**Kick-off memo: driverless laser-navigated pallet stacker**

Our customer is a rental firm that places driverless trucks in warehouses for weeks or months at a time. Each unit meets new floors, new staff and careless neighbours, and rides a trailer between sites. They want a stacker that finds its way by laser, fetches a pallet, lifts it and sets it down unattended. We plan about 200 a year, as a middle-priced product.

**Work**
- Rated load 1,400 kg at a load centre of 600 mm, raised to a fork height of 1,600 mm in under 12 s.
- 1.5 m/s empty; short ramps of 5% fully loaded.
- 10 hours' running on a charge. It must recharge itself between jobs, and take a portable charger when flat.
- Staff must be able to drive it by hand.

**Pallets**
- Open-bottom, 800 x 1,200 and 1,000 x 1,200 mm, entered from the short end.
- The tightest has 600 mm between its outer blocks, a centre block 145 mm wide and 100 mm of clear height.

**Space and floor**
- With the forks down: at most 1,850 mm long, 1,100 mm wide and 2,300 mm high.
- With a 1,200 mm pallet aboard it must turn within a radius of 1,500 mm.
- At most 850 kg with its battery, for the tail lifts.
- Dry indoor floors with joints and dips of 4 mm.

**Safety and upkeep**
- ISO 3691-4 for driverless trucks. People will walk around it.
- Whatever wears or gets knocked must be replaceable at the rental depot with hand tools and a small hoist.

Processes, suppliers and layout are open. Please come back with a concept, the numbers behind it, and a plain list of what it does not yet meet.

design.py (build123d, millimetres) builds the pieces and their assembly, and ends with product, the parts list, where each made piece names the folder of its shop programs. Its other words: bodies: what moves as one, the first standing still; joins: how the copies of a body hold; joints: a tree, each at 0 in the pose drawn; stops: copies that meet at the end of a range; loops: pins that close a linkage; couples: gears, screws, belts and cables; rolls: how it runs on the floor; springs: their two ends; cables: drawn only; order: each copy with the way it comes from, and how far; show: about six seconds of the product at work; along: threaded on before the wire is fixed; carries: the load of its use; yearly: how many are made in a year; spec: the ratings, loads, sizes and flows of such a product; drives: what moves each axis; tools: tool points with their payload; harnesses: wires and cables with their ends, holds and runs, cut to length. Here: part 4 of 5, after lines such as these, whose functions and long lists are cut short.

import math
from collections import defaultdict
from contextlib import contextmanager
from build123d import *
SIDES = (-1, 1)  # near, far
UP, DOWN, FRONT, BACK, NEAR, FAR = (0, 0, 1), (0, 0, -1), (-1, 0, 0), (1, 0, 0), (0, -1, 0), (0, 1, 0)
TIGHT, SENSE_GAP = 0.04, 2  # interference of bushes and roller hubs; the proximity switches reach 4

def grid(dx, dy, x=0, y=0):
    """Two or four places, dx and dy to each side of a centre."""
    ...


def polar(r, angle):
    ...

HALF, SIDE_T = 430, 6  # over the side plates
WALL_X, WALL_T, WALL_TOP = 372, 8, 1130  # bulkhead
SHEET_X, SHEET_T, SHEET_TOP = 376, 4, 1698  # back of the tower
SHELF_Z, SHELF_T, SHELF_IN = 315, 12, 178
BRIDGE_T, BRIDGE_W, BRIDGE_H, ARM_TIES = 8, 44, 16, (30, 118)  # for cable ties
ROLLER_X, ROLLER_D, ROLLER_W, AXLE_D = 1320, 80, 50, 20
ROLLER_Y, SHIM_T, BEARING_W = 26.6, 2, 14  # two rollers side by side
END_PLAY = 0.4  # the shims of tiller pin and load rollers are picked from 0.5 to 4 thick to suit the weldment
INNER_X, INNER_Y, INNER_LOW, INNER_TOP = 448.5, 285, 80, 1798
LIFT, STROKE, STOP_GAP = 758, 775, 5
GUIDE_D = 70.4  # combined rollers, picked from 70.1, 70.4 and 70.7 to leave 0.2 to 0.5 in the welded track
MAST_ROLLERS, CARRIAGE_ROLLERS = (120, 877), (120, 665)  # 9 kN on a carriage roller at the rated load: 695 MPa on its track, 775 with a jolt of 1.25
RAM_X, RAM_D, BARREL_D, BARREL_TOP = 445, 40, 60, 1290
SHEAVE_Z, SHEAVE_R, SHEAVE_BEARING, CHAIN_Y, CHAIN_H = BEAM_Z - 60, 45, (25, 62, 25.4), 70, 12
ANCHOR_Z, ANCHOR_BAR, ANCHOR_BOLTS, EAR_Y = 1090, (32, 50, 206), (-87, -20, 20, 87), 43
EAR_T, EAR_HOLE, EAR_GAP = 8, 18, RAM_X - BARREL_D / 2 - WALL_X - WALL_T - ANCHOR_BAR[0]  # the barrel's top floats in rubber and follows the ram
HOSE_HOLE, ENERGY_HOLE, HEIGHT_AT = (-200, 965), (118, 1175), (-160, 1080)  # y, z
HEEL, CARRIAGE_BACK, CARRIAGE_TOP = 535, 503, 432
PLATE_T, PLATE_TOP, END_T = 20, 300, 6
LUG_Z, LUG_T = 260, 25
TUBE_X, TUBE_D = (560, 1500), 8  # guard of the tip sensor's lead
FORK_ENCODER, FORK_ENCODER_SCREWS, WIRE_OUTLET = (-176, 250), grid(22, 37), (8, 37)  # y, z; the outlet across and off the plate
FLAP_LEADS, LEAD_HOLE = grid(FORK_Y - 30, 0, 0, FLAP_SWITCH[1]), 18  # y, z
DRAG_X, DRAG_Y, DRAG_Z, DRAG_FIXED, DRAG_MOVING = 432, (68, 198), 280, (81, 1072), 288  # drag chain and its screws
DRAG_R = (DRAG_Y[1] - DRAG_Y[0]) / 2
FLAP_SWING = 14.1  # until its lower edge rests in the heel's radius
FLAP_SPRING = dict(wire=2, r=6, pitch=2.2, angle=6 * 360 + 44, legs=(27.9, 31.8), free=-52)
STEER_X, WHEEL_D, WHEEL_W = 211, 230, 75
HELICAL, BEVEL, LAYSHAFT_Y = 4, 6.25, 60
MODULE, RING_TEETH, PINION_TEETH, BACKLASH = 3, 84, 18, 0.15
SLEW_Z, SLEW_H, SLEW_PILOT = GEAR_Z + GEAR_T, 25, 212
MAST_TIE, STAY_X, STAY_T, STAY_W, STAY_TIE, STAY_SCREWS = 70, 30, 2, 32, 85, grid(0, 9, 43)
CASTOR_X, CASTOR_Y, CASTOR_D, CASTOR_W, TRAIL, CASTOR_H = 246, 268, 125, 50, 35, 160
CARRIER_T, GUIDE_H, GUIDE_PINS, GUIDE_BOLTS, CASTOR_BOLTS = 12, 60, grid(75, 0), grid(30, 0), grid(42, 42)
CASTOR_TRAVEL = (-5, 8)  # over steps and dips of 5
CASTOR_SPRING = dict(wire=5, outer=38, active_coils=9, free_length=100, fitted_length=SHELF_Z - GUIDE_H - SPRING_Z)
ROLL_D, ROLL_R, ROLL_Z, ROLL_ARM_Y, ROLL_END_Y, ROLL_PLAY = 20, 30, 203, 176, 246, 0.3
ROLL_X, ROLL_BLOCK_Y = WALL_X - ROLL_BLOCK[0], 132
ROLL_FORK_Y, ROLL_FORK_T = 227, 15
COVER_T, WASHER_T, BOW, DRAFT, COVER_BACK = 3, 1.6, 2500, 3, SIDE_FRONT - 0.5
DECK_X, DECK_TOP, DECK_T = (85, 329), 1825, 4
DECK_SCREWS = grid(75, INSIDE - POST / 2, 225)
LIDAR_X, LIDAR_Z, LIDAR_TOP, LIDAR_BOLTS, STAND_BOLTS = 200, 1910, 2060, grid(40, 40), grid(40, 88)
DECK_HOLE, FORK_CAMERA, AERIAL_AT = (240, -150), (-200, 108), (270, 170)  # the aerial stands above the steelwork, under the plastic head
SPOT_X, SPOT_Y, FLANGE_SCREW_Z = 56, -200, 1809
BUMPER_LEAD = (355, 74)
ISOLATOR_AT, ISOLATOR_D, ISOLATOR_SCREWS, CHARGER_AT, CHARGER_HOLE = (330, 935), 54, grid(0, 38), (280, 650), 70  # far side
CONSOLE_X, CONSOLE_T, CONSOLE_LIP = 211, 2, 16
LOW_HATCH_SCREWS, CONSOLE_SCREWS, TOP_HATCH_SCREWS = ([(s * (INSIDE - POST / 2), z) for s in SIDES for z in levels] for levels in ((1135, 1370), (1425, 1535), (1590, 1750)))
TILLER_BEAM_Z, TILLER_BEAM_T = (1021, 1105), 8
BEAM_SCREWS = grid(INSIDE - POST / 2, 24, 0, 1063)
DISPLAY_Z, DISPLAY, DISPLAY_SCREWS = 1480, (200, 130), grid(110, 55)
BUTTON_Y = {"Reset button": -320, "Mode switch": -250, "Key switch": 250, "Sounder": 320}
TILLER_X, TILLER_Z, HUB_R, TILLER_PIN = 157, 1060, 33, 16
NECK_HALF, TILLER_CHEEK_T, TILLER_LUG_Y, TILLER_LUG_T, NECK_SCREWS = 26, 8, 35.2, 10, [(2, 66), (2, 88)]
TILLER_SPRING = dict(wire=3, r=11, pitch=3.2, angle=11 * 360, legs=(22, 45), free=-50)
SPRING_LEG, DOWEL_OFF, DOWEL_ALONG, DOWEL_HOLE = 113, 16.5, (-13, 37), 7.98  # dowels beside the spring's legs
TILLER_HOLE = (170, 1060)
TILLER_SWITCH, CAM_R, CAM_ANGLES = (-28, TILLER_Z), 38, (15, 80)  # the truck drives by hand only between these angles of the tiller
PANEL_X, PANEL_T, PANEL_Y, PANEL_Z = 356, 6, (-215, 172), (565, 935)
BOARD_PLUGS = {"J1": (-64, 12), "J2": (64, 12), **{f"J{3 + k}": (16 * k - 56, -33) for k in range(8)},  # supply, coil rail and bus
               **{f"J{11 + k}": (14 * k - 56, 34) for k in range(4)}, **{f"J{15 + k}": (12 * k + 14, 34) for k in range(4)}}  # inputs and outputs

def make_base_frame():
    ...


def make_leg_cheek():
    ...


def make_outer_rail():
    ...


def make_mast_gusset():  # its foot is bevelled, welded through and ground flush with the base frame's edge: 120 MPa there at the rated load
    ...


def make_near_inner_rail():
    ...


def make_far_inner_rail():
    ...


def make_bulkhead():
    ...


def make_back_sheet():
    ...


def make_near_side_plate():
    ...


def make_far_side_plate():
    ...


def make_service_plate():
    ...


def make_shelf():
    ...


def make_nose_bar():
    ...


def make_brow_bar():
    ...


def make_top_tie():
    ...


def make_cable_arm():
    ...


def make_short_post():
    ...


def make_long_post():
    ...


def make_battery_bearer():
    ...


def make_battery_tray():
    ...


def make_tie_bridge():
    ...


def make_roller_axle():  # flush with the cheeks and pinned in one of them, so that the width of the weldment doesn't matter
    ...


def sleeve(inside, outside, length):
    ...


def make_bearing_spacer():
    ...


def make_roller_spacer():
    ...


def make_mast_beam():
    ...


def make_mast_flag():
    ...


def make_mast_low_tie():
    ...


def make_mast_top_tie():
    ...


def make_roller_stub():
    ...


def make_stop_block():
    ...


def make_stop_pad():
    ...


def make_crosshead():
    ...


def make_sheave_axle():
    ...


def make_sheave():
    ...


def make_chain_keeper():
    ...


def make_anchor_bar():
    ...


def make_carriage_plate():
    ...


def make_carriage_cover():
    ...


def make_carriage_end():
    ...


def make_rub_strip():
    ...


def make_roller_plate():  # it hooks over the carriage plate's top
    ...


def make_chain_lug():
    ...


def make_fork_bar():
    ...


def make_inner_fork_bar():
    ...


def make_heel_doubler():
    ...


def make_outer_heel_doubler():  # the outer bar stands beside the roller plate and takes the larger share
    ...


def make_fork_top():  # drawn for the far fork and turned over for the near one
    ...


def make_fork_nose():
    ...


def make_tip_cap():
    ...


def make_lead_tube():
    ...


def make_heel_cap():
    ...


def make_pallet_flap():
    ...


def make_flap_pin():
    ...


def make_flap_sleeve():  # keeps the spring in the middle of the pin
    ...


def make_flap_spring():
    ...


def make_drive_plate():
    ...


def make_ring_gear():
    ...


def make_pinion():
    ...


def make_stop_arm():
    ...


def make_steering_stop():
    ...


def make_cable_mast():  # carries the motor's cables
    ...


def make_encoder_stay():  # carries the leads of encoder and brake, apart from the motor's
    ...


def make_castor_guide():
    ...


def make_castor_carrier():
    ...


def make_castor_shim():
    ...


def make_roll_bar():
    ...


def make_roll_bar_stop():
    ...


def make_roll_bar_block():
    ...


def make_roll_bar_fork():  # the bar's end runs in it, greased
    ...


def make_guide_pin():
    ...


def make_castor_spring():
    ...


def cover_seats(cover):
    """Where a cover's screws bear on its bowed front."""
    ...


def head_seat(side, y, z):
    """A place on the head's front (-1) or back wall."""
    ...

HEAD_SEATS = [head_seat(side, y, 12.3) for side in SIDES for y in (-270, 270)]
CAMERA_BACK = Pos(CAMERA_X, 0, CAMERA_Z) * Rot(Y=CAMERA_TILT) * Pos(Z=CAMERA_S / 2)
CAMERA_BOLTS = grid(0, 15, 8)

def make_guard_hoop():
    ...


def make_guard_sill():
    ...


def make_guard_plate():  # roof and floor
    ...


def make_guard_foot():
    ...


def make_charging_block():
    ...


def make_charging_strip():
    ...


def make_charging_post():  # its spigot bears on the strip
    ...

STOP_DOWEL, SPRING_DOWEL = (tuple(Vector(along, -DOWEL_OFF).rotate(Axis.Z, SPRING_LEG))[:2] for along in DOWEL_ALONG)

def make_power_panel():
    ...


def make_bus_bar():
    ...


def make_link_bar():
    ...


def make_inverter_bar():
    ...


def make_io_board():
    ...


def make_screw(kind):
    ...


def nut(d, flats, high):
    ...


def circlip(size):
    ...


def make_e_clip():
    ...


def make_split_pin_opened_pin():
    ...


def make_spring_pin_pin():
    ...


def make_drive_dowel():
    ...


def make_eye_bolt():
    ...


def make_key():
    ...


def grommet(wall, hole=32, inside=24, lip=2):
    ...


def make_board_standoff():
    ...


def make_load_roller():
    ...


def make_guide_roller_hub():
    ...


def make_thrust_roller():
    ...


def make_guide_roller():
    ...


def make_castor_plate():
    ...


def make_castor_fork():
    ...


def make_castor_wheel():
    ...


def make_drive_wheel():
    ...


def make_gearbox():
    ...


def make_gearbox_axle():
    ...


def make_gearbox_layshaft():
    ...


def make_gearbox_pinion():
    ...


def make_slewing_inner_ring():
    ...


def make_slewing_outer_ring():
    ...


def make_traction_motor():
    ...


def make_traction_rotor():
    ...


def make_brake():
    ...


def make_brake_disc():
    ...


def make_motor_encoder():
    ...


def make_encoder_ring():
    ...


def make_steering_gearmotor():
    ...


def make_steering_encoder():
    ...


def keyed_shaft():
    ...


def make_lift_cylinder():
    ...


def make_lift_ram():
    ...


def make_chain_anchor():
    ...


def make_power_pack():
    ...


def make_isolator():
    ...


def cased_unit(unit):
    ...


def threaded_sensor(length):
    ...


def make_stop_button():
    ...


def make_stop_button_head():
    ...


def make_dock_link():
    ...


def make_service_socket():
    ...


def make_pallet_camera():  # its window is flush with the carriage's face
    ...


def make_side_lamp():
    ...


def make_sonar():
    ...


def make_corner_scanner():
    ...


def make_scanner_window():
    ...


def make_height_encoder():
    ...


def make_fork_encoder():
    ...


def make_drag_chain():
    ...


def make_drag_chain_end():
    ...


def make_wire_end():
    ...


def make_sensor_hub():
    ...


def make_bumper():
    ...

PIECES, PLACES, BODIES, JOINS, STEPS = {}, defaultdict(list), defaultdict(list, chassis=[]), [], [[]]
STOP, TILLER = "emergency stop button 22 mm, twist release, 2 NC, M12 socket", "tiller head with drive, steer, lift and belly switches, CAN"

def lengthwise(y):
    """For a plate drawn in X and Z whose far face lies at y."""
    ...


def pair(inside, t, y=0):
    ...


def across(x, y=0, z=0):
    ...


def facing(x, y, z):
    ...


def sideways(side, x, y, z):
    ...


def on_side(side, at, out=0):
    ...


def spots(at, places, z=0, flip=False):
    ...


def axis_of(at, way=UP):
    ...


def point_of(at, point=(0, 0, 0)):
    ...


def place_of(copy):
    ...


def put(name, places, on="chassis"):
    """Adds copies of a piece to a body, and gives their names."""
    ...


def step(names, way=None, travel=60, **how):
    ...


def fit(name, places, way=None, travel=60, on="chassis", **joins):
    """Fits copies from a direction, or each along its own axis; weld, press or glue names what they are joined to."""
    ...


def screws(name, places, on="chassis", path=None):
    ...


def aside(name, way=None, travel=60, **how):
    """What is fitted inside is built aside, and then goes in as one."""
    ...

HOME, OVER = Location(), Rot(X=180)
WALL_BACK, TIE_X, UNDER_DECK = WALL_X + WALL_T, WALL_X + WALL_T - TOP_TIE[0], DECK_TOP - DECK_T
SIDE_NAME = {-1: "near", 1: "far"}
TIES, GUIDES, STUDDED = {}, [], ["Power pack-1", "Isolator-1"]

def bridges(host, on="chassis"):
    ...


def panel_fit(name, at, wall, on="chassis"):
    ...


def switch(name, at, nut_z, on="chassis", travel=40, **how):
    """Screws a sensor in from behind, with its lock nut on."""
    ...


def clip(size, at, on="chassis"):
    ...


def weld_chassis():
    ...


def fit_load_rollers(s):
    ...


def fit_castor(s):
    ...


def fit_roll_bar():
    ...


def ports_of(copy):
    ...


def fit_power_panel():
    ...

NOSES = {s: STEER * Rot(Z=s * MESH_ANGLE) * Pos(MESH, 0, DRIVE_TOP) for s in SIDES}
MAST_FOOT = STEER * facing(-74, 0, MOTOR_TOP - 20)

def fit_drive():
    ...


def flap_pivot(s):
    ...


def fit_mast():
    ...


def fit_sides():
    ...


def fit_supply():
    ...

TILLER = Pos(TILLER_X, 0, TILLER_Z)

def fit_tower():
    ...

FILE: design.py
def fit_tiller():
    with aside("tiller", FRONT, 100):
        fit("Tiller beam", across(CONSOLE_X - TILLER_BEAM_T))
        lugs = fit("Tiller lug", [TILLER * at for at in pair(TILLER_LUG_Y, TILLER_LUG_T)], FRONT, weld="Tiller beam-1")
        panel_fit("Tiller socket", facing(CONSOLE_X - TILLER_BEAM_T, *TILLER_HOLE), TILLER_BEAM_T)
        with aside("tiller arm", FRONT, 100):
            step(put("Tiller head", TILLER, "tiller") + put("Belly button", TILLER, "tiller"))
            for s, at in zip(SIDES, pair(NECK_HALF, TILLER_CHEEK_T)):
                cheek, = fit("Tiller cheek", TILLER * at, (0, s, 0), 20, "tiller")
                face = NECK_HALF + TILLER_CHEEK_T
                fit("Tiller bush", TILLER * sideways(s, 0, face, 0), on="tiller", press=cheek)
                screws("Button screw M6x20", [TILLER * sideways(s, x, face, z) for x, z in NECK_SCREWS], "tiller")
            fit("Spring dowel", TILLER * lengthwise(32.5) * Pos(*SPRING_DOWEL), travel=80, on="tiller", press="Tiller cheek-1, Tiller cheek-2")
        fit("Tiller spring", TILLER * lengthwise(TILLER_SPRING["pitch"] * TILLER_SPRING["angle"] / 720) * Rot(Z=SPRING_LEG), FRONT, 70)
        fit("Tiller pin", TILLER * lengthwise(TILLER_LUG_Y + TILLER_LUG_T), FAR, 110)
        fit("Tiller shim", TILLER * lengthwise(-TILLER_LUG_Y - TILLER_LUG_T), travel=15)
        clip(16, TILLER * lengthwise(-TILLER_LUG_Y - TILLER_LUG_T - SHIM_T - END_PLAY))
        fit("Stop dowel", TILLER * lengthwise(45) * Pos(*STOP_DOWEL), travel=100, press=", ".join(lugs))
        face = TILLER_X + CAM_R + SENSE_GAP
        switch("Long switch", facing(face, *TILLER_SWITCH), CONSOLE_X - face)
    screws("Button screw M6x20", [facing(CONSOLE_X - TILLER_BEAM_T, y, z) for y, z in BEAM_SCREWS])


ON_DECK = Pos(Z=DECK_TOP)


def fit_deck():
    with aside("deck", UP):
        fit("Deck", ON_DECK)
        fit("Short post", [ON_DECK * at * Pos(Z=-COVER_T) for at in HEAD_SEATS], UP, weld="Deck-1")
        bridges("Deck-1")
        fit("Sheet grommet", Pos(*DECK_HOLE, UNDER_DECK), travel=15)
        panel_fit("Aerial", ON_DECK * Pos(*AERIAL_AT), DECK_T)
    screws("Button screw M6x12", spots(ON_DECK, DECK_SCREWS))
    with aside("lidar", UP):
        fit("Lidar stand", ON_DECK * Pos(LIDAR_X, 0))
        step(put("Lidar", Pos(LIDAR_X, 0, LIDAR_Z)) + put("Lidar turret", Pos(LIDAR_X, 0, LIDAR_Z)), UP)
        screws("Cap screw M5x12", spots(Pos(LIDAR_X, 0), LIDAR_BOLTS, LIDAR_Z - DECK_T, True))
    screws("Button screw M4x8", spots(ON_DECK * Pos(LIDAR_X, 0), STAND_BOLTS, DECK_T))
    with aside("depth camera", FRONT):
        fit("Depth camera", CAMERA_BACK)
        fit("Camera bracket", HOME)
        screws("Button screw M4x10", spots(CAMERA_BACK, CAMERA_BOLTS, 4))
    screws("Button screw M4x8", spots(facing(DECK_X[0], 0, FLANGE_SCREW_Z), grid(15, 0), 4))
    spot = Pos(SPOT_X, SPOT_Y, FLANGE_SCREW_Z)
    fit("Lamp bracket", spot, FRONT)
    screws("Button screw M4x8", spots(facing(DECK_X[0], SPOT_Y, FLANGE_SCREW_Z), grid(15, 0), 2))
    fit("Spot lamp", spot, FRONT)
    screws("Button screw M5x12", [spot * sideways(s, 0, 32, 0) for s in SIDES])


def cover_screws(seats):
    """Tightened to 1 N m, so that the washers press the ABS with 11 MPa."""
    fit("Washer M6", seats, travel=20)
    screws("Button screw M6x12", [at * Pos(Z=WASHER_T) for at in seats])


def fit_covers():
    with aside("head", UP, 250):
        fit("Head housing", ON_DECK)
        panel_fit("Fork camera", ON_DECK * head_seat(1, *FORK_CAMERA), COVER_T)
    cover_screws([ON_DECK * at for at in HEAD_SEATS])
    face = CONSOLE_X - CONSOLE_T
    with aside("console", FRONT, 100):
        fit("Console", across(face))
        fit("Display", facing(CONSOLE_X, 0, DISPLAY_Z), BACK)
        screws("Button screw M4x10", spots(facing(face, 0, DISPLAY_Z), DISPLAY_SCREWS))
        for name, y in BUTTON_Y.items():
            panel_fit(name, facing(face, y, DISPLAY_Z), CONSOLE_T)
    screws("Button screw M6x12", [facing(face, y, z) for y, z in CONSOLE_SCREWS])
    fit_tiller()
    for name, fixings, slide in (("Low hatch", LOW_HATCH_SCREWS, 145), ("Top hatch", TOP_HATCH_SCREWS, -95)):
        step(put(name, across(face)), path=[[-24, 0, 0], [0, 0, slide], [-230, 0, 0]])
        screws("Button screw M6x12", [facing(face, y, z) for y, z in fixings])
    for name, cover in (("Lower cover", "lower"), ("Front cover", "blue"), ("Hood", "hood")):
        fit(name, HOME, FRONT, 220)
        cover_screws(cover_seats(cover))


weld_chassis()
for side in SIDES:
    fit_load_rollers(side)
    fit_castor(side)
fit_roll_bar()
fit_power_panel()
fit_drive()
fit_mast()
fit_sides()
fit_tower()
fit_supply()
fit_deck()
fit_covers()


# Joints
def joint(name, kind, on, at, axis, limits=None, moves=None, **more):
    return {"name": name, "type": kind, "on": on, "moves": moves or name, "at": list(at), "axis": list(axis), **({"range": list(limits)} if limits else {}), **more}


def spring_legs(copy, fixed, moving, wire, r, pitch, angle, legs, free):
    tip = Vector(polar(r, angle - 90)) + Vector(polar(legs[1], angle))
    return {"copy": copy, "from": [fixed, point_of(place_of(copy), (-legs[0], -r, 0))], "to": [moving, point_of(place_of(copy), (tip.X, tip.Y, pitch * angle / 360))]}


JOINTS = [
    joint("steer", "hinge", "chassis", (STEER_X, 0, SLEW_Z + 15), UP, (-90, 90)),
    joint("traction", "hinge", "steer", (STEER_X, 0, WHEEL_D / 2), FAR, moves="wheel"),
    joint("lift", "slide", "chassis", (RAM_X, 0, BARREL_TOP), UP, (0, STROKE), "mast"),
    joint("forks", "slide", "mast", (INNER_X, 0, CARRIAGE_ROLLERS[1]), UP, (0, STROKE), "carriage"),
    joint("tiller", "hinge", "chassis", point_of(TILLER), NEAR, (0, 90)),
    joint("layshaft", "hinge", "steer", (STEER_X, LAYSHAFT_Y, 220), UP),
    joint("rotor", "hinge", "steer", (STEER_X, 0, 440), UP),
    joint("steering pinion", "hinge", "chassis", point_of(NOSES[-1]), UP),
    joint("encoder pinion", "hinge", "chassis", point_of(NOSES[1]), UP),
    joint("roll bar", "hinge", "chassis", (ROLL_X, 0, ROLL_Z), FAR, [round(math.degrees(math.asin(z / (ROLL_X - CASTOR_X))), 2) for z in CASTOR_TRAVEL]),
    *(joint(body, "hinge", on, point_of(at, (0, 0, 20)), FAR) for body, on, at in GUIDES),
]
LOOPS = [{"type": "slot", "between": [f"{SIDE_NAME[s]} castor", "roll bar"], "at": [CASTOR_X, s * (ROLL_FORK_Y + ROLL_FORK_T / 2), ROLL_Z], "axis": list(FAR), "along": list(BACK)} for s in SIDES]
COUPLES = [
    {"follows": "forks", "drive": "lift", "ratio": 1, "cable": True},
    {"follows": "layshaft", "drive": "traction", "ratio": BEVEL, "between": ["Gearbox layshaft-1", "Gearbox axle-1"], "unit": True},
    {"follows": "rotor", "drive": "layshaft", "ratio": -HELICAL, "between": ["Gearbox pinion-1", "Gearbox layshaft-1"], "unit": True},
    {"follows": "steering pinion", "drive": "steer", "ratio": -RING_TEETH / PINION_TEETH, "between": ["Pinion-1", "Ring gear-1"]},
    {"follows": "encoder pinion", "drive": "steer", "ratio": -RING_TEETH / PINION_TEETH, "between": ["Pinion-2", "Ring gear-1"]},
]
STOPS = [*({"joint": "lift", "at": at, "between": ["Lift ram-1", "Lift cylinder-1"]} for at in (0, STROKE)),
         *({"joint": "tiller", "at": at, "between": ["Tiller cheek-1", "Stop dowel-1"]} for at in (0, 90))]
SPRINGS = [spring_legs("Tiller spring-1", "chassis", "tiller", **TILLER_SPRING)]
WHEELS = [["traction", "Drive wheel-1"]]
for k, side in enumerate(SIDES):
    castor, flap, sheave = (f"{SIDE_NAME[side]} {what}" for what in ("castor", "flap", "sheave"))
    JOINTS += [joint(f"{castor} spring", "slide", "chassis", (CASTOR_X, side * CASTOR_Y, SHELF_Z - GUIDE_H / 2), UP, CASTOR_TRAVEL, castor),  # it drops only where the floor does
               joint(f"{castor} swivel", "hinge", castor, (CASTOR_X, side * CASTOR_Y, CASTOR_H - 15), UP, moves=f"{castor} fork"),
               joint(f"{castor} wheel", "hinge", f"{castor} fork", (CASTOR_X - TRAIL, side * CASTOR_Y, CASTOR_D / 2), FAR),
               joint(flap, "hinge", "carriage", point_of(flap_pivot(side)), FAR, (0, FLAP_SWING)),
               joint(sheave, "hinge", "mast", (RAM_X, side * CHAIN_Y, SHEAVE_Z), NEAR)]
    STOPS += [{"joint": flap, "at": 0, "between": [f"Pallet flap-{k + 1}", f"Heel cap-{k + 1}"]},
              {"joint": flap, "at": FLAP_SWING, "between": [f"Pallet flap-{k + 1}", f"Fork bar-{k + 1}"]}]
    SPRINGS.append(spring_legs(f"Flap spring-{k + 1}", "carriage", flap, **FLAP_SPRING))
    for copy in (f"Castor spring-{2 * k + 1}", f"Castor spring-{2 * k + 2}"):
        SPRINGS.append({"copy": copy, "from": ["chassis", point_of(place_of(copy), (0, 0, CASTOR_SPRING["fitted_length"]))], "to": [castor, point_of(place_of(copy))]})
    WHEELS.append([f"{castor} wheel", f"Castor wheel-{k + 1}"])
    for roller in (f"{SIDE_NAME[side]} outer roller", f"{SIDE_NAME[side]} inner roller"):
        JOINTS.append(joint(roller, "hinge", "chassis", point_of(place_of(BODIES[roller][0])), FAR))
        WHEELS.append([roller, BODIES[roller][0]])

CHAINS = [{"d": CHAIN_H, "finish": "blackened steel", "through": [
    ["chassis", [RAM_X - SHEAVE_R, y, ANCHOR_Z + ANCHOR_BAR[1] / 2 + 52], list(UP)], ["mast", [RAM_X - SHEAVE_R, y, SHEAVE_Z], list(UP)],
    ["mast", [RAM_X, y, SHEAVE_Z + SHEAVE_R], list(BACK)], ["mast", [RAM_X + SHEAVE_R, y, SHEAVE_Z], list(DOWN)],
    ["carriage", [RAM_X + SHEAVE_R, y, LUG_Z + LUG_T + 52], list(DOWN)]]} for y in (-CHAIN_Y, CHAIN_Y)]
RAISED = {"lift": LIFT, **{f"{name} sheave": math.degrees(LIFT / SHEAVE_R) for name in SIDE_NAME.values()},
          **{body: (-1) ** k * math.degrees(2 * LIFT / GUIDE_D) for k, (body, *_) in enumerate(GUIDES)}}  # lower and upper rollers bear on opposite flanges
# One wire reads the forks, the other the inner mast: 10 mm off the ratio of 2 is a slack or broken chain, and shuts the lowering valve
DRAW_WIRES = [{"d": 1, "finish": "steel", "through": [[body, point_of(place_of(copy), at), list(UP)] for body, copy, at in ends]} for ends in (
    [("chassis", "Height encoder-1", (0, 44, 50)), ("mast", "Wire end-2", (0, 0, -14))],
    [("chassis", "Wire end-1", (0, 0, -14)), ("carriage", "Fork encoder-1", (WIRE_OUTLET[0], -44, WIRE_OUTLET[1]))])]


# Wiring
def end(copy, port=None, out=None):
    """The plug, lead or lug at a unit's port; out is the way a lug's wire leaves."""
    ports, at = ports_of(copy), place_of(copy)
    kind, mouth, way = ports[port or next(iter(ports))]
    lug = {"out": [round(v, 3) for v in Vector(out).normalized()], "row": axis_of(at, way)} if out else {}
    return {"on": copy, "by": kind, "at": point_of(at, mouth), "out": axis_of(at, way), **lug}


ENDS = {
    **{f"{letter}{ref[1:]}": {"board": f"IO board-{k}", "ref": ref} for k, letter in enumerate("NF", 1) for ref in BOARD_PLUGS},
    **{f"{short}_{port.replace(' ', '_')}": end(copy, port) for short, copy in (
        ("safety", "Safety controller-1"), ("switch", "Network switch-1"), ("nav", "Navigation controller-1"), ("dc", "DC converter-1"), ("hub", "Sensor hub-1"),
        ("near", "Corner scanner-1"), ("far", "Corner scanner-2"), ("display", "Display-1")) for port in ports_of(copy)},
    **{f"{SIDE_NAME[s]}_{short}": end(f"{name}-{first + (s > 0)}") for s in SIDES for short, name, first in (
        ("stop", "Stop button", 1), ("sonar", "Sonar", 1), ("lamp", "Side lamp", 1), ("tip", "Tip sensor", 1), ("flap", "Short switch", 4), ("limit", "Short switch", 2))},
    **{name: end(copy) for name, copy in (
        ("dock", "Dock link-1"), ("service", "Service socket-1"), ("mast_top", "Short switch-1"), ("mast_low", "Long switch-1"), ("height", "Height encoder-1"),
        ("fork_height", "Fork encoder-1"), ("tiller_switch", "Long switch-2"), ("aerial", "Aerial-1"),
        ("angle", "Steering encoder-1"), ("gearmotor", "Steering gearmotor-1"), ("brake", "Brake-1"), ("encoder", "Motor encoder-1"), ("lidar", "Lidar-1"),
        ("camera", "Depth camera-1"), ("fork_camera", "Fork camera-1"), ("pallet_camera", "Pallet camera-1"), ("spot", "Spot lamp-1"), ("mode", "Mode switch-1"), ("sounder", "Sounder-1"),
        ("reset", "Reset button-1"), ("key", "Key switch-1"), ("tiller", "Tiller head-1"), ("tiller_inside", "Tiller socket-1"))},
    **{f"coil{k}": end(f"Contactor-{k}", "coil") for k in (1, 2, 3)},
    **{f"motor_{phase}": end("Traction motor-1", phase, UP) for phase in "uvw"},
    **{f"inverter_{phase}": end("Traction inverter-1", phase, UP) for phase in "uvw"},
    **{f"inverter_{port}": end("Traction inverter-1", port) for port in ("safe", "bus")},
    **{f"return{k}": end("Return bar-1", str(k), out) for k, out in ((1, (0, -1, 1)), (2, (0, -3, -4)), (3, (0, -1, -2)), (5, (0, 1, 2)), (6, (0, 1, 1)))},
    "battery_plug": {**end("Battery-1", "plug"), "row": list(FRONT)}, "battery_bus": end("Battery-1", "bus"),
    "isolator_in": end("Isolator-1", "in", UP), "isolator_out": end("Isolator-1", "out", UP),
    "main_fuse": end("Main fuse-1", "top", (0, 4, 3)), "control_fuse": end("Control fuse-1", "top", UP), "steering_fuse": end("Steering fuse-1", "low", DOWN),
    "charge_fuse_in": end("Charge fuse-1", "top", NEAR), "charge_fuse_out": end("Charge fuse-1", "low", (0, 1, -4)),
    "servo_plus": end("Steering drive-1", "plus", UP), "servo_minus": end("Steering drive-1", "minus", (0, 1, -1)),
    "servo_motor": end("Steering drive-1", "motor"), "servo_bus": end("Steering drive-1", "bus"), "servo_safe": end("Steering drive-1", "safe"),
    "pump_plus": end("Power pack-1", "plus", FAR), "pump_minus": end("Power pack-1", "minus", FAR), "oil": end("Power pack-1", "oil"),
    "valve": {**end("Power pack-1", "valve"), "after": "Battery strap-1"},
    "pump_contactor": end("Contactor-3", "top", (0, -3, -2)), "charge_contactor": end("Contactor-1", "top", UP),
    "charge_minus": end("Charging post-1", out=(-4, 0, 3)), "charge_plus": end("Charging post-2", out=(-1, 0, 3)),
    "cylinder": {"on": "Lift cylinder-1", "by": "fitting", "at": [RAM_X, -56, HOSE_HOLE[1]], "out": list(NEAR)},
    "bumper": {"on": "Bumper-1", "by": "lead", "at": point_of(on_side(-1, BUMPER_LEAD)), "out": list(FAR)},
    "bumper_plug": {"by": "M8 4", "at": [340, -405, 135], "out": list(DOWN), "mates": "Near side.bumper_socket"},
    "bumper_socket": {"by": "M8 4", "at": [340, -405, 135], "out": list(UP), "mates": "Bumper lead.bumper_plug"},
    "spot_plug": {"by": "JST SM 2", "at": [128, SPOT_Y, FLANGE_SCREW_Z], "out": list(FRONT), "mates": "Lamps.spot_socket"},
    "spot_socket": {"by": "JST SM 2", "at": [128, SPOT_Y, FLANGE_SCREW_Z], "out": list(BACK), "mates": "Spot lead.spot_plug"},
    "tiller_outside": {"on": "Tiller socket-1", "by": "M12 4", "at": point_of(place_of("Tiller socket-1"), (0, 0, 12)), "out": list(FRONT), "exit": list(NEAR)},
}
for name in ("hub_tip_near", "hub_tip_far", "spot_plug", "pallet_camera"):
    ENDS[name]["fitted_in_place"] = True
ENDS["key"]["after"] = "@console"  # what stands on the console is plugged through the open hatches
HOLDS = {
    **TIES,
    "a0": {"tie": "Cable mast-1", "at": point_of(MAST_FOOT, (0, MAST_TIE, BRIDGE_T + 10)), "along": list(UP)},
    **{name: {"tie": "Cable arm-1", "at": point_of(place_of("Cable arm-1"), (x, -BRIDGE_T - 10, 0)), "along": list(UP)} for name, x in zip(("a1", "a2"), ARM_TIES)},
    "b0": {"tie": "Encoder stay-1", "at": point_of(place_of("Encoder stay-1"), (STAY_X - 5, 0, STAY_TIE)), "along": list(UP)},
    "b1": {"tie": "Cable arm-2", "at": point_of(place_of("Cable arm-2"), (ARM_TIES[1], 5, 0)), "along": list(UP)},
    "return_fan": {"at": [324, -105, 550], "along": list(FAR)}, "near_fan": {"at": [295, -275, 1225], "along": list(UP)}, "far_fan": {"at": [295, 285, 1225], "along": list(UP)},
}
HARNESSES = []


def harness(name, after, runs, cables=(), wires=()):
    names = sorted({stop for run in runs for stop in (run["via"] if isinstance(run, dict) else run) if isinstance(stop, str)})
    HARNESSES.append({"name": name, "after": after, "ends": {n: {**ENDS[n], "keyed": "numbered label"} for n in names if n in ENDS},
                      "holds": {n: HOLDS[n] for n in names if n not in ENDS}, "runs": runs, "wires": list(wires), "cables": list(cables)})


def tied(run, cover="ties"):
    return {"via": run, "cover": cover}


def cable(kind, d, start, stop, *cores, **more):
    return {"kind": kind, "d": d, "from": start, "to": stop, **({"cores": [list(core) for core in cores]} if cores else {}), **more}

def bus(start, stop, amps=0.1, kind="twisted cable", used=slice(4)):
    """24 V and CAN; five-pole M12 and M8 plugs have the pins of CiA 303."""
    pins = lambda name: {"M12 5": "2345", "M12 4": "1324", "M8 4": "1324"}.get(ENDS[name].get("by"), "1234")
    cores = zip(("+24V", "GND", "CANH", "CANL"), pins(start), pins(stop), ("red", "black", "white", "blue"), (amps, amps, 0.05, 0.05))
    cores = list(cores)[used]
    return cable(f"{len(cores)}x0.34 {kind}", 5, start, stop, *cores)


def sensor(start, stop):
    """A PNP sensor; round plugs have the pins of IEC 60947-5-2."""
    pins = lambda name: "134" if ENDS[name].get("by", "").startswith("M") else "123"
    signal = f"IN{int(start[1:]) - 10}" if "board" in ENDS[start] else stop.upper()
    return cable("3x0.25 cable", 3.8, start, stop, *zip(("+24V", "GND", signal), pins(start), pins(stop), ("brown", "blue", "black"), (0.02, 0.02, 0.01)))


def load(start, stop, amps):
    low = "3" if ENDS[stop]["by"] in ("M8 3", "M12 4") else "2"
    return cable("2x0.34 cable", 4.2, start, stop, ("COIL", "1", "1", "brown", amps), (f"OUT{int(start[1:]) - 14}", "2", low, "blue", amps))


def feed(start, stop, net, amps):
    low = lambda name: "3" if ENDS[name].get("by") == "M12 4" else "2"
    return cable("2x0.5 cable", 5, start, stop, (net, "1", "1", "red", amps), ("GND", low(start), low(stop), "black", amps))


def signals(start, stop, nets, amps=0.05, kind="0.25 cable", d=4.5):
    """A cable wired pin to pin."""
    cores = list(zip(nets.split(), "12345678", "12345678", ("brown", "white", "blue", "black", "grey", "pink", "violet", "orange"), [amps] * 8))
    return cable(f"{len(cores)}x{kind}", d, start, stop, *cores)


def ethernet(start, stop):
    return cable("Cat6 slim patch cable", 4.5, start, stop, amps=0.3)


def cordset(start, stop, cores):
    return cable(f"{cores}x0.14 cable", 5, start, stop, amps=0.2)


def power(net, start, stop, mm2, amps):
    return [net, f"{start}.1", f"{stop}.1", f"{mm2} mm2 silicone {'black' if net == 'B-' else 'orange' if net in 'UVW' else 'red'}", amps]


def link(name, after, run, *what):
    """A harness of one wire (net, size, amps) or one cable (its maker and what that takes)."""
    via = run["via"] if isinstance(run, dict) else run
    if isinstance(what[0], str):
        harness(name, after, [run], wires=[power(what[0], via[0], via[-1], *what[1:])])
    else:
        harness(name, after, [run], [what[0](via[0], via[-1], *what[1:])])


TOWER_IN, SUPPLY_IN, DECK_ON, CONSOLE_ON = "IO board-2", "Battery strap-1", "Spot lamp-1", "@console"
harness("Battery", SUPPLY_IN, [["battery_plug", 255, [262, 300, 1000], [305, 360, 1005], "isolator_in"], ["battery_plug", 490, [238, 225, 965], [270, 180, 820], [295, 175, 680], "return6"]],
        wires=[power("B+", "battery_plug", "isolator_in", 50, 163), ["B-", "battery_plug.2", "return6.1", "50 mm2 silicone black", 163]])
link("Battery plus", SUPPLY_IN, ["isolator_out", 305, [338, 335, 1005], [318, 240, 965], "main_fuse"], "MAIN+", 50, 163)
link("Steering plus", SUPPLY_IN, ["steering_fuse", 100, "servo_plus"], "STEERING+", 6, 20)
link("Steering minus", SUPPLY_IN, ["servo_minus", 115, "return1"], "B-", 6, 20)
link("Pump plus", SUPPLY_IN, ["pump_contactor", 95, "pump_plus"], "PUMP+", 50, 66)
link("Charge plus", SUPPLY_IN, ["charge_fuse_out", 122, "charge_contactor"], "CHARGE+", 25, 63)
harness("Charging and pump return", TOWER_IN, [
    ["charge_plus", 130, "p1"], ["charge_minus", 180, [228, -398, 335], "p1", 273, "p2", 520, [240, -378, 830], [285, -300, 960], [325, -215, 1030], "p3", 88, "charge_fuse_in"],
    ["p2", 380, [262, -394, 790], [330, -385, 812], [358, -325, 812], [356, -258, 798], "q1"], ["pump_minus", 195, [275, -240, 835], [335, -230, 785], "q1"],
    tied(["q1", 275, [338, -224, 610], [328, -170, 558], "return_fan"]), ["return_fan", 105, "return2"], ["return_fan", 155, [316, -10, 542], "return3"]],
    wires=[power("DOCK+", "charge_plus", "charge_fuse_in", 25, 63), power("B-", "charge_minus", "return3", 25, 63), power("B-", "pump_minus", "return2", 50, 66)])
harness("Traction motor", SUPPLY_IN, [
    ["motor_u", 98, "a0"], ["motor_v", 94, "a0"], ["motor_w", 98, "a0"], tied(["a0", 365, "a1", 165, [230, 0, 960], "a2"]),
    ["a2", 145, [285, -15, 830], "inverter_u"], ["a2", 140, [285, 0, 830], "inverter_v"], ["a2", 145, [285, 15, 830], "inverter_w"]],
    wires=[power(phase.upper(), f"inverter_{phase}", f"motor_{phase}", 25, 85) for phase in "uvw"])
harness("Encoder and brake", SUPPLY_IN, [["encoder", 62, "b0"], ["brake", 100, "b0", 370, "b1"], ["b1", 170, "safety_encoder"], ["b1", 160, "safety_brake"]],
        [signals("safety_encoder", "encoder", "ENC5V ENC0V SIN+ SIN- COS+ COS-", 0.05, "0.14 screened twisted robot cable", 5.2),
         signals("safety_brake", "brake", "BRAKE+ BRAKE-", 0.85, "0.5 robot cable", 4.8)])
harness("Steering motor", SUPPLY_IN, [["servo_motor", 295, [165, -215, 600], "gearmotor"]], [cable("4x4 screened servo cable with feedback pair", 13, "servo_motor", "gearmotor", amps=20)])
harness("Lift hose", SUPPLY_IN, [["oil", 660, [192, -262, 850], [250, -208, 955], [WALL_X - 15, *HOSE_HOLE], [WALL_BACK + 5, *HOSE_HOLE], [438, -160, HOSE_HOLE[1]], "cylinder"]],
        [cable("wire-braid hydraulic hose 14x8", 14, "oil", "cylinder")])
link("Bumper lead", "Bumper-1", ["bumper", 51, "bumper_plug"], cordset, 4)
harness("Near side", TOWER_IN, [
    ["near_safe", 155, [188, -380, 205], "n1"], ["near_net", 190, [200, -374, 190], "n1"], ["dock", 195, [245, -334, 198], [205, -370, 235], "n1"],
    ["bumper_socket", 41, "n0", 225, [310, -408, 240], [215, -406, 240], "n1"], tied(["n1", 232, "n2", 222, "n3", 240, [228, -398, 860], "n4", 160, "n5", 240, [325, -350, 1195], "n6"]),
    ["near_limit", 180, [200, -240, 352], "m0", 230, [185, -385, 400], "n2"], ["valve", 110, "n3"], ["near_sonar", 115, "n4"],
    ["near_stop", 240, [222, -328, 965], [270, -380, 1040], "n5"], ["service", 245, [330, -318, 955], [305, -378, 1040], "n5"],
    ["n5", 250, [300, -345, 1270], "N10"], ["n5", 265, [295, -330, 1270], "N9"], ["n5", 325, [290, -350, 1330], "N18"], ["n5", 370, [275, -310, 1330], "N14"],
    ["n6", 140, "safety_scan_near"], ["n6", 145, "safety_stop_near"], ["n6", 160, "safety_bumper"], ["n6", 250, [362, -150, 1290], "switch_near"], ["n6", 270, [362, -160, 1310], "switch_service"]],
    [cordset("safety_scan_near", "near_safe", 8), cordset("safety_stop_near", "near_stop", 4), cordset("safety_bumper", "bumper_socket", 4), ethernet("switch_near", "near_net"),
     ethernet("switch_service", "service"), bus("N10", "dock"), bus("N9", "near_sonar"), sensor("N14", "near_limit"), load("N18", "valve", 0.8)])
harness("Far side", TOWER_IN, [
    ["far_safe", 160, [188, 380, 205], "f1"], ["far_net", 190, [200, 374, 190], "f1"],
    tied(["f1", 232, "f2", 222, "f3", 250, [200, 405, 840], [255, 400, 895], "f4", 160, "f5", 235, [330, 355, 1195], "f6"]),
    ["far_sonar", 115, "f4"], ["far_stop", 240, [222, 328, 965], [270, 380, 1040], "f5"], ["f5", 255, [300, 350, 1270], "F3"],
    ["f6", 155, [338, 170, 1198], "safety_scan_far"], ["f6", 155, [338, 170, 1214], "safety_stop_far"], ["f6", 270, [340, 175, 1240], [350, 145, 1330], "switch_far"]],
    [cordset("safety_scan_far", "far_safe", 8), cordset("safety_stop_far", "far_stop", 4), ethernet("switch_far", "far_net"), bus("F3", "far_sonar")])
harness("Near panel", SUPPLY_IN, [
    ["coil2", 165, [344, -25, 985], "k1", 215, [354, -215, 1012], "m1", 150, "near_fan"], ["coil3", 210, [340, -180, 985], [345, -235, 1030], "m1"],
    ["mast_top", 215, [326, -247, 933], [350, -255, 1020], "m1"], ["servo_bus", 450, [230, -180, 775], [265, -222, 905], [335, -245, 990], "m1"],
    ["servo_safe", 415, [240, -172, 800], [265, -215, 905], [335, -240, 990], "m1"], ["height", 215, [295, -175, 1100], "near_fan"],
    ["near_fan", 110, "N7"], ["near_fan", 105, "N8"], ["near_fan", 180, "N13"], ["near_fan", 180, "N17"], ["m1", 210, "safety_main"], ["m1", 230, "safety_steering"]],
    [bus("N7", "height"), bus("N8", "servo_bus"), sensor("N13", "mast_top"), load("N17", "coil3", 0.33),
     signals("safety_main", "coil2", "PULL+ PULL- TEST1 MIRROR", 0.33), signals("safety_steering", "servo_safe", "STO3 STO4 GND")])
harness("Far panel", SUPPLY_IN, [
    ["far_limit", 280, [240, 190, 368], [335, 192, 450], "c1"], ["angle", 150, "c1", 243, "c2"], tied(["c2", 310, "c3"]), ["c3", 175, "far_fan"], ["inverter_bus", 115, "c2"], ["inverter_safe", 145, "c2"],
    ["battery_bus", 215, "c3"], ["coil1", 250, [342, 105, 968], [345, 180, 1020], "c3"], ["c3", 170, "safety_drive"], ["c3", 195, "safety_angle"],
    ["tiller_inside", 235, [312, 185, 1085], [295, 265, 1160], "far_fan"], ["return5", 245, [318, 165, 660], "c2", 315, "s1", 335, [362, 170, 1250], "s2", 110, "dc_in"], ["control_fuse", 215, "s1"],
    ["s2", 135, "key"], ["far_fan", 110, "F4"], ["far_fan", 110, "F5"], ["far_fan", 110, "F7"], ["far_fan", 180, "F11"], ["far_fan", 185, "F17"]],
    [bus("F4", "battery_bus"), bus("F5", "inverter_bus"), bus("safety_angle", "angle"), bus("F7", "tiller_inside"), sensor("F11", "far_limit"), load("F17", "coil1", 0.33),
     signals("safety_drive", "inverter_safe", "STO1 STO2 GND RELEASE SPEEDA+ SPEEDA- SPEEDB+ SPEEDB-", 0.05, "0.14 screened twisted cable", 5.4)],
    [["CONTROL+", "control_fuse.1", "key.1", "AWG16 red", 7], ["KEY+", "key.2", "dc_in.1", "AWG16 red", 7], ["B-", "return5.1", "dc_in.2", "AWG16 black", 7]])
harness("Carriage loop", TOWER_IN, [
    ["F8", 440, [305, 235, 1265], [305, 160, 1175], [350, *ENERGY_HOLE], [390, *ENERGY_HOLE], [416, 114, 1172], [DRAG_X, 82, 1145], "e1"],
    {"chain": True, "via": ["e1", 1056, [DRAG_X, DRAG_Y[0], DRAG_Z], [DRAG_X, DRAG_Y[0] + DRAG_R, DRAG_Z - DRAG_R], "e2"]}, ["e2", 185, [465, 175, 365], "e3", 115, "hub_bus"],
    ["switch_pallet_camera", 470, [275, 70, 1340], [270, 110, 1230], [350, *ENERGY_HOLE], [390, *ENERGY_HOLE], [416, 114, 1172], [DRAG_X, 82, 1145], "e1"],
    ["e2", 190, [465, 200, 372], [508, 185, 342], "e6", 45, "pallet_camera"]],
    [bus("F8", "hub_bus", kind="twisted robot cable"), cable("Cat6 robot cable", 5, "switch_pallet_camera", "pallet_camera", amps=0.15)])
for side, (y, z) in zip(SIDES, FLAP_LEADS):
    name = SIDE_NAME[side]
    link(f"{name.title()} flap", "@inner mast", [f"hub_flap_{name}", 170, [485, side * 135, 160], [HEEL - PLATE_T - 5, y, z], [HEEL + 5, y, z], f"{name}_flap"], sensor)
link("Fork height", "@inner mast", ["hub_height", 85, "fork_height"], bus)
link("Near fork tip", "@inner mast", ["hub_tip_near", 65, "e4", 1150, [505, -129, 77], [530, -129, 74], [TUBE_X[0], -129, 75], [TUBE_X[1], -129, 75], "near_tip"], sensor)
link("Far fork tip", "@inner mast", ["hub_tip_far", 65, "e5", 1150, [505, 129, 77], [530, 129, 74], [TUBE_X[0], 129, 75], [TUBE_X[1], 129, 75], "far_tip"], sensor)
link("Mast low switch", TOWER_IN, ["safety_mast_low", 295, [295, -160, 1320], [295, -184, 1450], "mast_low"], signals, "+24V LOW1 GND LOW2")
link("Board link", TOWER_IN, ["N3", 255, [320, -185, 1295], [335, -90, 1305], "x1", 250, [335, 90, 1315], [320, 185, 1298], "F10"], bus, 0.1, "twisted cable", slice(1, 4))
link("Switch supply", TOWER_IN, ["N4", 255, [305, -215, 1330], [330, -170, 1415], "switch_supply"], bus, 1.05, "cable", slice(2))
link("Controller supply", TOWER_IN, ["N5", 325, [300, -235, 1335], [325, -215, 1490], "nav_bus"], bus, 0.85)
link("Safety bus", TOWER_IN, ["F9", 170, [312, 200, 1280], "safety_bus"], bus, 0.7)
link("Safety supply", TOWER_IN, ["dc_safety", 320, [300, 185, 1400], [300, 150, 1300], "safety_supply"], feed, "SAFE+", 2.4)
link("Coil rail", TOWER_IN, ["safety_coils", 360, [335, -200, 1262], [335, -320, 1262], [322, -365, 1305], "N2"], feed, "COIL", 1.3)
link("Far board supply", TOWER_IN, ["dc_far", 205, [320, 335, 1400], "F1"], feed, "VIN", 1.3)
link("Lamp rail", TOWER_IN, ["dc_lamps", 220, [318, 215, 1400], "F2"], feed, "COIL", 0.6)
link("Controller network", TOWER_IN, ["switch_link", 195, [335, 165, 1455], "nav_link"], ethernet)
harness("Spot lead", DECK_ON, [["spot", 37, "spot_plug"]], [cable("2x0.25 cable", 4, "spot_plug", "spot", ("COIL", "1", "1", "brown", 0.13), ("OUT1", "2", "2", "blue", 0.13))])
harness("Lamps", DECK_ON, [
    ["F15", 280, [300, 290, 1400], "f7"], ["F16", 290, [295, 285, 1405], "f7", 285, [310, 370, 1690], "t2", 270, "t0", 275, [292, -120, 1715], "t1"],
    ["f7", 195, [285, 350, 1605], [255, 340, 1650], "far_lamp"], ["t1", 155, "near_lamp"], ["t1", 275, [300, -310, 1755], [275, -260, 1800], [225, -208, 1806], "d1", 41, "spot_socket"],
    ["dc_near", 300, [325, 205, 1680], "t0"], ["t1", 465, [310, -310, 1670], [310, -205, 1420], "N1"], ["t1", 445, [325, -320, 1670], [345, -285, 1480], [315, -285, 1400], "N15"]],
    [load("F15", "far_lamp", 0.1), load("F16", "near_lamp", 0.1), load("N15", "spot_socket", 0.13), feed("dc_near", "N1", "VIN", 2.55)])
harness("Head", DECK_ON, [
    ["lidar", 295, [205, -145, 1915], [*DECK_HOLE, 1845], [*DECK_HOLE, 1815], "u1", 355, [275, -80, 1480], "switch_lidar"],
    ["fork_camera", 285, [205, -185, 1900], [*DECK_HOLE, 1845], [*DECK_HOLE, 1815], "u1", 360, [275, -55, 1480], "switch_fork_camera"]],
    [ethernet("switch_lidar", "lidar"), ethernet("switch_fork_camera", "fork_camera")])
harness("Aerial", DECK_ON, [["nav_aerial", 215, "aerial"]], [cable("coax RG316", 2.5, "nav_aerial", "aerial", amps=0.01)])
harness("Depth camera", DECK_ON, [["camera", 125, [105, 105, 1780], "d2", 300, [235, 105, 1806], [265, 60, 1680], "nav_camera"]], [cable("USB cable", 4, "nav_camera", "camera", amps=0.6)])
harness("Video", CONSOLE_ON, [["nav_display", 215, [290, -200, 1545], "display_video"]], [cable("HDMI cable", 5, "nav_display", "display_video", amps=0.05)])
harness("Touch", CONSOLE_ON, [["nav_touch", 210, [290, 185, 1545], "display_touch"]], [cable("USB cable", 4, "nav_touch", "display_touch", amps=0.1)])
link("Display supply", CONSOLE_ON, ["N6", 300, [270, -250, 1330], [238, -195, 1440], "display_supply"], bus, 0.25, "cable", slice(2))
link("Mode switch", CONSOLE_ON, ["safety_mode", 305, [305, -90, 1375], [320, -215, 1450], "mode"], signals, "TEST1 AUTO TEST2 HAND")
link("Reset button", CONSOLE_ON, ["safety_reset", 420, [285, -60, 1378], [285, -220, 1415], [320, -300, 1450], "reset"], sensor)
link("Sounder", CONSOLE_ON, ["F18", 210, [305, 250, 1400], [320, 305, 1450], "sounder"], load, 0.1)
link("Tiller switch", "@tiller", ["safety_tiller", 90, "tiller_switch"], signals, "+24V TILLER1 GND TILLER2")
link("Tiller", "@tiller", ["tiller", 200, [168, 60, 1095], [166, 95, 1062], "tiller_outside"], bus)


def copies(piece, name):
    return [at * piece for at in PLACES[name]]


if __name__ == "__main__":
    assembly = Compound(children=[
        *copies(make_base_frame(), "Base frame"),  # Base frame
        *copies(make_leg_cheek(), "Leg cheek"),  # Leg cheek
        *copies(make_outer_rail(), "Outer rail"),  # Outer rail
        *copies(make_mast_gusset(), "Mast gusset"),  # Mast gusset
        *copies(make_bulkhead(), "Bulkhead"),  # Bulkhead
        *copies(make_back_sheet(), "Back sheet"),  # Back sheet
        *copies(make_top_tie(), "Top tie"),  # Top tie
        *copies(make_shelf(), "Shelf"),  # Shelf
        *copies(make_near_side_plate(), "Near side plate"),  # Near side plate
        *copies(make_far_side_plate(), "Far side plate"),  # Far side plate
        *copies(make_tie_bridge(), "Tie bridge"),  # Tie bridge
        *copies(make_service_plate(), "Service plate"),  # Service plate
        *copies(make_nose_bar(), "Nose bar"),  # Nose bar
        *copies(make_brow_bar(), "Brow bar"),  # Brow bar
        *copies(make_cable_arm(), "Cable arm"),  # Cable arm
        *copies(make_short_post(), "Short post"),  # Short post
        *copies(make_long_post(), "Long post"),  # Long post
        *copies(make_battery_bearer(), "Battery bearer"),  # Battery bearer
        *copies(make_battery_tray(), "Battery tray"),  # Battery tray
        *copies(make_roller_spacer(), "Roller spacer"),  # Roller spacer
        *copies(make_load_roller(), "Load roller"),  # Load roller
        *copies(make_bearing_spacer(), "Bearing spacer"),  # Bearing spacer
        *copies(sleeve(AXLE_D, 28.6, BEARING_W), "Roller bearing inner"),  # Roller bearing inner
        *copies(sleeve(28.66, 47, BEARING_W), "Roller bearing outer"),  # Roller bearing outer
        *copies(sleeve(AXLE_D + 0.1, 28, SHIM_T), "Roller shim"),  # Roller shim
        *copies(make_roller_axle(), "Roller axle"),  # Roller axle
        *copies(make_spring_pin_pin(), "Axle pin"),  # Axle pin
        *copies(circlip(20), "Circlip 20"),  # Circlip 20
        *copies(make_castor_carrier(), "Castor carrier"),  # Castor carrier
        *copies(make_guide_pin(), "Guide pin"),  # Guide pin
        *copies(make_screw("ISO4762 M10x30"), "Cap screw M10x30"),  # Cap screw M10x30
        *copies(make_castor_spring(), "Castor spring"),  # Castor spring
        *copies(make_castor_guide(), "Castor guide"),  # Castor guide
        *copies(sleeve(20.02, 23 + TIGHT, 25), "Guide bush"),  # Guide bush
        *copies(make_castor_plate(), "Castor plate"),  # Castor plate
        *copies(make_castor_fork(), "Castor fork"),  # Castor fork
        *copies(make_castor_wheel(), "Castor wheel"),  # Castor wheel
        *copies(make_castor_shim(), "Castor shim"),  # Castor shim
        *copies(make_screw("ISO4762 M8x25"), "Cap screw M8x25"),  # Cap screw M8x25
        *copies(make_roll_bar_fork(), "Roll bar fork"),  # Roll bar fork
        *copies(make_roll_bar(), "Roll bar"),  # Roll bar
        *copies(make_roll_bar_stop(), "Roll bar stop"),  # Roll bar stop
        *copies(make_roll_bar_block(), "Roll bar block"),  # Roll bar block
        *copies(sleeve(8.4, 16, WASHER_T), "Washer M8"),  # Washer M8
        *copies(make_screw("ISO4762 M8x45"), "Cap screw M8x45"),  # Cap screw M8x45
        *copies(make_screw("ISO4762 M8x16"), "Cap screw M8x16"),  # Cap screw M8x16
        *copies(threaded_sensor(36), "Short switch"),  # Short switch
        *copies(nut(12, 18, 6), "Sensor nut"),  # Sensor nut
        *copies(sleeve(6.4, 14, WALL_X - PANEL_X - PANEL_T), "Panel spacer"),  # Panel spacer
        *copies(make_power_panel(), "Power panel"),  # Power panel
        *copies(cased_unit("Fuse"), "Main fuse"),  # Main fuse
        *copies(make_screw("ISO4762 M4x10"), "Cap screw M4x10"),  # Cap screw M4x10
        *copies(cased_unit("Fuse"), "Control fuse"),  # Control fuse
        *copies(cased_unit("Contactor"), "Contactor"),  # Contactor
        *copies(cased_unit("Fuse"), "Traction fuse"),  # Traction fuse
        *copies(cased_unit("Fuse"), "Steering fuse"),  # Steering fuse
        *copies(cased_unit("Fuse"), "Pump fuse"),  # Pump fuse
        *copies(cased_unit("Fuse"), "Charge fuse"),  # Charge fuse
        *copies(cased_unit("Traction inverter"), "Traction inverter"),  # Traction inverter
        *copies(make_screw("ISO4762 M5x10"), "Cap screw M5x10"),  # Cap screw M5x10
        *copies(cased_unit("Steering drive"), "Steering drive"),  # Steering drive
        *copies(cased_unit("Return bar"), "Return bar"),  # Return bar
        *copies(make_bus_bar(), "Bus bar"),  # Bus bar
        *copies(make_link_bar(), "Link bar"),  # Link bar
        *copies(make_inverter_bar(), "Inverter bar"),  # Inverter bar
        *copies(nut(8, 13, 6.8), "Nut M8"),  # Nut M8
        *copies(make_screw("ISO4762 M6x25"), "Cap screw M6x25"),  # Cap screw M6x25
        *copies(make_gearbox(), "Gearbox"),  # Gearbox
        *copies(make_gearbox_axle(), "Gearbox axle"),  # Gearbox axle
        *copies(make_gearbox_layshaft(), "Gearbox layshaft"),  # Gearbox layshaft
        *copies(make_gearbox_pinion(), "Gearbox pinion"),  # Gearbox pinion
        *copies(make_drive_wheel(), "Drive wheel"),  # Drive wheel
        *copies(make_screw("ISO4762 M10x25"), "Cap screw M10x25"),  # Cap screw M10x25
        *copies(make_ring_gear(), "Ring gear"),  # Ring gear
        *copies(make_slewing_inner_ring(), "Slewing inner ring"),  # Slewing inner ring
        *copies(make_slewing_outer_ring(), "Slewing outer ring"),  # Slewing outer ring
        *copies(make_drive_plate(), "Drive plate"),  # Drive plate
        *copies(make_screw("ISO4762 M8x30"), "Cap screw M8x30"),  # Cap screw M8x30
        *copies(make_traction_motor(), "Traction motor"),  # Traction motor
        *copies(make_traction_rotor(), "Traction rotor"),  # Traction rotor
        *copies(make_stop_arm(), "Stop arm"),  # Stop arm
        *copies(make_screw("ISO4762 M8x90"), "Cap screw M8x90"),  # Cap screw M8x90
        *copies(make_screw("ISO4762 M8x100"), "Cap screw M8x100"),  # Cap screw M8x100
        *copies(make_brake(), "Brake"),  # Brake
        *copies(make_brake_disc(), "Brake disc"),  # Brake disc
        *copies(make_screw("ISO4762 M6x60"), "Cap screw M6x60"),  # Cap screw M6x60
        *copies(make_motor_encoder(), "Motor encoder"),  # Motor encoder
        *copies(make_encoder_ring(), "Encoder ring"),  # Encoder ring
        *copies(make_screw("ISO4026 M3x8"), "Set screw M3x8"),  # Set screw M3x8
        *copies(make_encoder_stay(), "Encoder stay"),  # Encoder stay
        *copies(make_cable_mast(), "Cable mast"),  # Cable mast
        *copies(make_screw("ISO4762 M5x16"), "Cap screw M5x16"),  # Cap screw M5x16
        *copies(make_steering_gearmotor(), "Steering gearmotor"),  # Steering gearmotor
        *copies(keyed_shaft(), "Steering shaft"),  # Steering shaft
        *copies(make_screw("ISO4762 M5x20"), "Cap screw M5x20"),  # Cap screw M5x20
        *copies(make_key(), "Key"),  # Key
        *copies(make_pinion(), "Pinion"),  # Pinion
        *copies(sleeve(6.6, 22, 2), "Pinion washer"),  # Pinion washer
        *copies(make_screw("ISO4762 M6x16"), "Cap screw M6x16"),  # Cap screw M6x16
        *copies(make_steering_stop(), "Steering stop"),  # Steering stop
        *copies(make_screw("ISO4762 M8x40"), "Cap screw M8x40"),  # Cap screw M8x40
        *copies(make_steering_encoder(), "Steering encoder"),  # Steering encoder
        *copies(make_eye_bolt(), "Eye bolt"),  # Eye bolt
        *copies(make_drive_dowel(), "Drive dowel"),  # Drive dowel
        *copies(keyed_shaft(), "Encoder shaft"),  # Encoder shaft
        *copies(make_screw("ISO4762 M12x35"), "Cap screw M12x35"),  # Cap screw M12x35
        *copies(make_lift_cylinder(), "Lift cylinder"),  # Lift cylinder
        *copies(make_lift_ram(), "Lift ram"),  # Lift ram
        *copies(make_near_inner_rail(), "Near inner rail"),  # Near inner rail
        *copies(make_mast_beam(), "Mast beam"),  # Mast beam
        *copies(make_mast_flag(), "Mast flag"),  # Mast flag
        *copies(make_far_inner_rail(), "Far inner rail"),  # Far inner rail
        *copies(make_mast_low_tie(), "Mast low tie"),  # Mast low tie
        *copies(make_mast_top_tie(), "Mast top tie"),  # Mast top tie
        *copies(make_chain_keeper(), "Chain keeper"),  # Chain keeper
        *copies(make_roller_stub(), "Roller stub"),  # Roller stub
        *copies(make_guide_roller_hub(), "Guide roller hub"),  # Guide roller hub
        *copies(make_guide_roller(), "Guide roller"),  # Guide roller
        *copies(make_thrust_roller(), "Thrust roller"),  # Thrust roller
        *copies(make_screw("ISO4026 M10x12"), "Set screw M10x12"),  # Set screw M10x12
        *copies(make_crosshead(), "Crosshead"),  # Crosshead
        *copies(make_sheave_axle(), "Sheave axle"),  # Sheave axle
        *copies(sleeve(25.1, 35, SHIM_T), "Sheave shim"),  # Sheave shim
        *copies(make_sheave(), "Sheave"),  # Sheave
        *copies(sleeve(SHEAVE_BEARING[0], 38, SHEAVE_BEARING[2]), "Sheave bearing inner"),  # Sheave bearing inner
        *copies(sleeve(38.06, *SHEAVE_BEARING[1:]), "Sheave bearing outer"),  # Sheave bearing outer
        *copies(circlip(25), "Circlip 25"),  # Circlip 25
        *copies(make_screw("ISO4762 M10x35"), "Cap screw M10x35"),  # Cap screw M10x35
        *copies(make_wire_end(), "Wire end"),  # Wire end
        *copies(make_stop_block(), "Stop block"),  # Stop block
        *copies(make_stop_pad(), "Stop pad"),  # Stop pad
        *copies(make_screw("ISO7380 M8x30"), "Button screw M8x30"),  # Button screw M8x30
        *copies(make_carriage_plate(), "Carriage plate"),  # Carriage plate
        *copies(make_roller_plate(), "Roller plate"),  # Roller plate
        *copies(make_chain_lug(), "Chain lug"),  # Chain lug
        *copies(make_carriage_end(), "Carriage end"),  # Carriage end
        *copies(make_carriage_cover(), "Carriage cover"),  # Carriage cover
        *copies(make_fork_bar(), "Fork bar"),  # Fork bar
        *copies(make_inner_fork_bar(), "Inner fork bar"),  # Inner fork bar
        *copies(make_heel_doubler(), "Heel doubler"),  # Heel doubler
        *copies(make_outer_heel_doubler(), "Outer heel doubler"),  # Outer heel doubler
        *copies(make_fork_top(), "Fork top"),  # Fork top
        *copies(make_fork_nose(), "Fork nose"),  # Fork nose
        *copies(make_lead_tube(), "Lead tube"),  # Lead tube
        *copies(make_heel_cap(), "Heel cap"),  # Heel cap
        *copies(make_sensor_hub(), "Sensor hub"),  # Sensor hub
        *copies(make_pallet_camera(), "Pallet camera"),  # Pallet camera
        *copies(make_fork_encoder(), "Fork encoder"),  # Fork encoder
        *copies(make_screw("ISO4762 M5x12"), "Cap screw M5x12"),  # Cap screw M5x12
        *copies(make_rub_strip(), "Rub strip"),  # Rub strip
        *copies(make_screw("ISO7380 M4x10"), "Button screw M4x10"),  # Button screw M4x10
        *copies(threaded_sensor(36), "Tip sensor"),  # Tip sensor
        *copies(make_tip_cap(), "Tip cap"),  # Tip cap
        *copies(grommet(PLATE_T, LEAD_HOLE, 12), "Lead grommet"),  # Lead grommet
        *copies(threaded_sensor(70), "Long switch"),  # Long switch
        *copies(make_flap_spring(), "Flap spring"),  # Flap spring
        *copies(make_flap_sleeve(), "Flap sleeve"),  # Flap sleeve
        *copies(make_pallet_flap(), "Pallet flap"),  # Pallet flap
        *copies(sleeve(8.4, 16, 1.6), "Flap washer"),  # Flap washer
        *copies(make_flap_pin(), "Flap pin"),  # Flap pin
        *copies(make_e_clip(), "E clip"),  # E clip
        *copies(make_chain_anchor(), "Chain anchor"),  # Chain anchor
        *copies(nut(12, 18, 10.8), "Nut M12"),  # Nut M12
        *copies(make_split_pin_opened_pin(), "Split pin"),  # Split pin
        *copies(make_screw("ISO4026 M6x20"), "Set screw M6x20"),  # Set screw M6x20
        *copies(make_anchor_bar(), "Anchor bar"),  # Anchor bar
        *copies(grommet(EAR_T, EAR_HOLE, 11, EAR_GAP), "Ear grommet"),  # Ear grommet
        *copies(sleeve(8.4, 11, EAR_T + 2 * EAR_GAP), "Ear sleeve"),  # Ear sleeve
        *copies(sleeve(8.4, 24, 2), "Ear washer"),  # Ear washer
        *copies(make_drag_chain(), "Drag chain"),  # Drag chain
        *copies(make_drag_chain_end(), "Drag chain end"),  # Drag chain end
        *copies(make_height_encoder(), "Height encoder"),  # Height encoder
        *copies(grommet(WALL_T), "Plate grommet"),  # Plate grommet
        *copies(grommet(SHEET_T), "Sheet grommet"),  # Sheet grommet
        *copies(make_bumper(), "Bumper"),  # Bumper
        *copies(make_side_lamp(), "Side lamp"),  # Side lamp
        *copies(make_screw("ISO7380 M3x12"), "Button screw M3x12"),  # Button screw M3x12
        *copies(make_stop_button(), "Stop button"),  # Stop button
        *copies(make_stop_button_head(), "Stop button head"),  # Stop button head
        *copies(nut(22, 27, 5), "Panel nut"),  # Panel nut
        *copies(make_sonar(), "Sonar"),  # Sonar
        *copies(make_guard_foot(), "Guard foot"),  # Guard foot
        *copies(make_guard_sill(), "Guard sill"),  # Guard sill
        *copies(make_guard_hoop(), "Guard hoop"),  # Guard hoop
        *copies(make_guard_plate(), "Guard plate"),  # Guard plate
        *copies(make_corner_scanner(), "Corner scanner"),  # Corner scanner
        *copies(make_scanner_window(), "Scanner window"),  # Scanner window
        *copies(make_screw("ISO7380 M6x12"), "Button screw M6x12"),  # Button screw M6x12
        *copies(make_isolator(), "Isolator"),  # Isolator
        *copies(grommet(SIDE_T, CHARGER_HOLE, 0), "Socket cap"),  # Socket cap
        *copies(make_dock_link(), "Dock link"),  # Dock link
        *copies(make_service_socket(), "Service socket"),  # Service socket
        *copies(make_charging_block(), "Charging block"),  # Charging block
        *copies(make_charging_strip(), "Charging strip"),  # Charging strip
        *copies(make_screw("ISO10642 M6x20"), "Sunk screw M6x20"),  # Sunk screw M6x20
        *copies(make_charging_post(), "Charging post"),  # Charging post
        *copies(sleeve(6.4, 12, WASHER_T), "Washer M6"),  # Washer M6
        *copies(make_screw("ISO4762 M6x20"), "Cap screw M6x20"),  # Cap screw M6x20
        *copies(cased_unit("Safety controller"), "Safety controller"),  # Safety controller
        *copies(make_screw("ISO4762 M4x8"), "Cap screw M4x8"),  # Cap screw M4x8
        *copies(cased_unit("Network switch"), "Network switch"),  # Network switch
        *copies(cased_unit("Navigation controller"), "Navigation controller"),  # Navigation controller
        *copies(cased_unit("DC converter"), "DC converter"),  # DC converter
        *copies(make_board_standoff(), "Board standoff"),  # Board standoff
        *copies(make_io_board(), "IO board"),  # IO board
        *copies(make_screw("ISO4762 M3x6"), "Cap screw M3x6"),  # Cap screw M3x6
        *copies(make_power_pack(), "Power pack"),  # Power pack
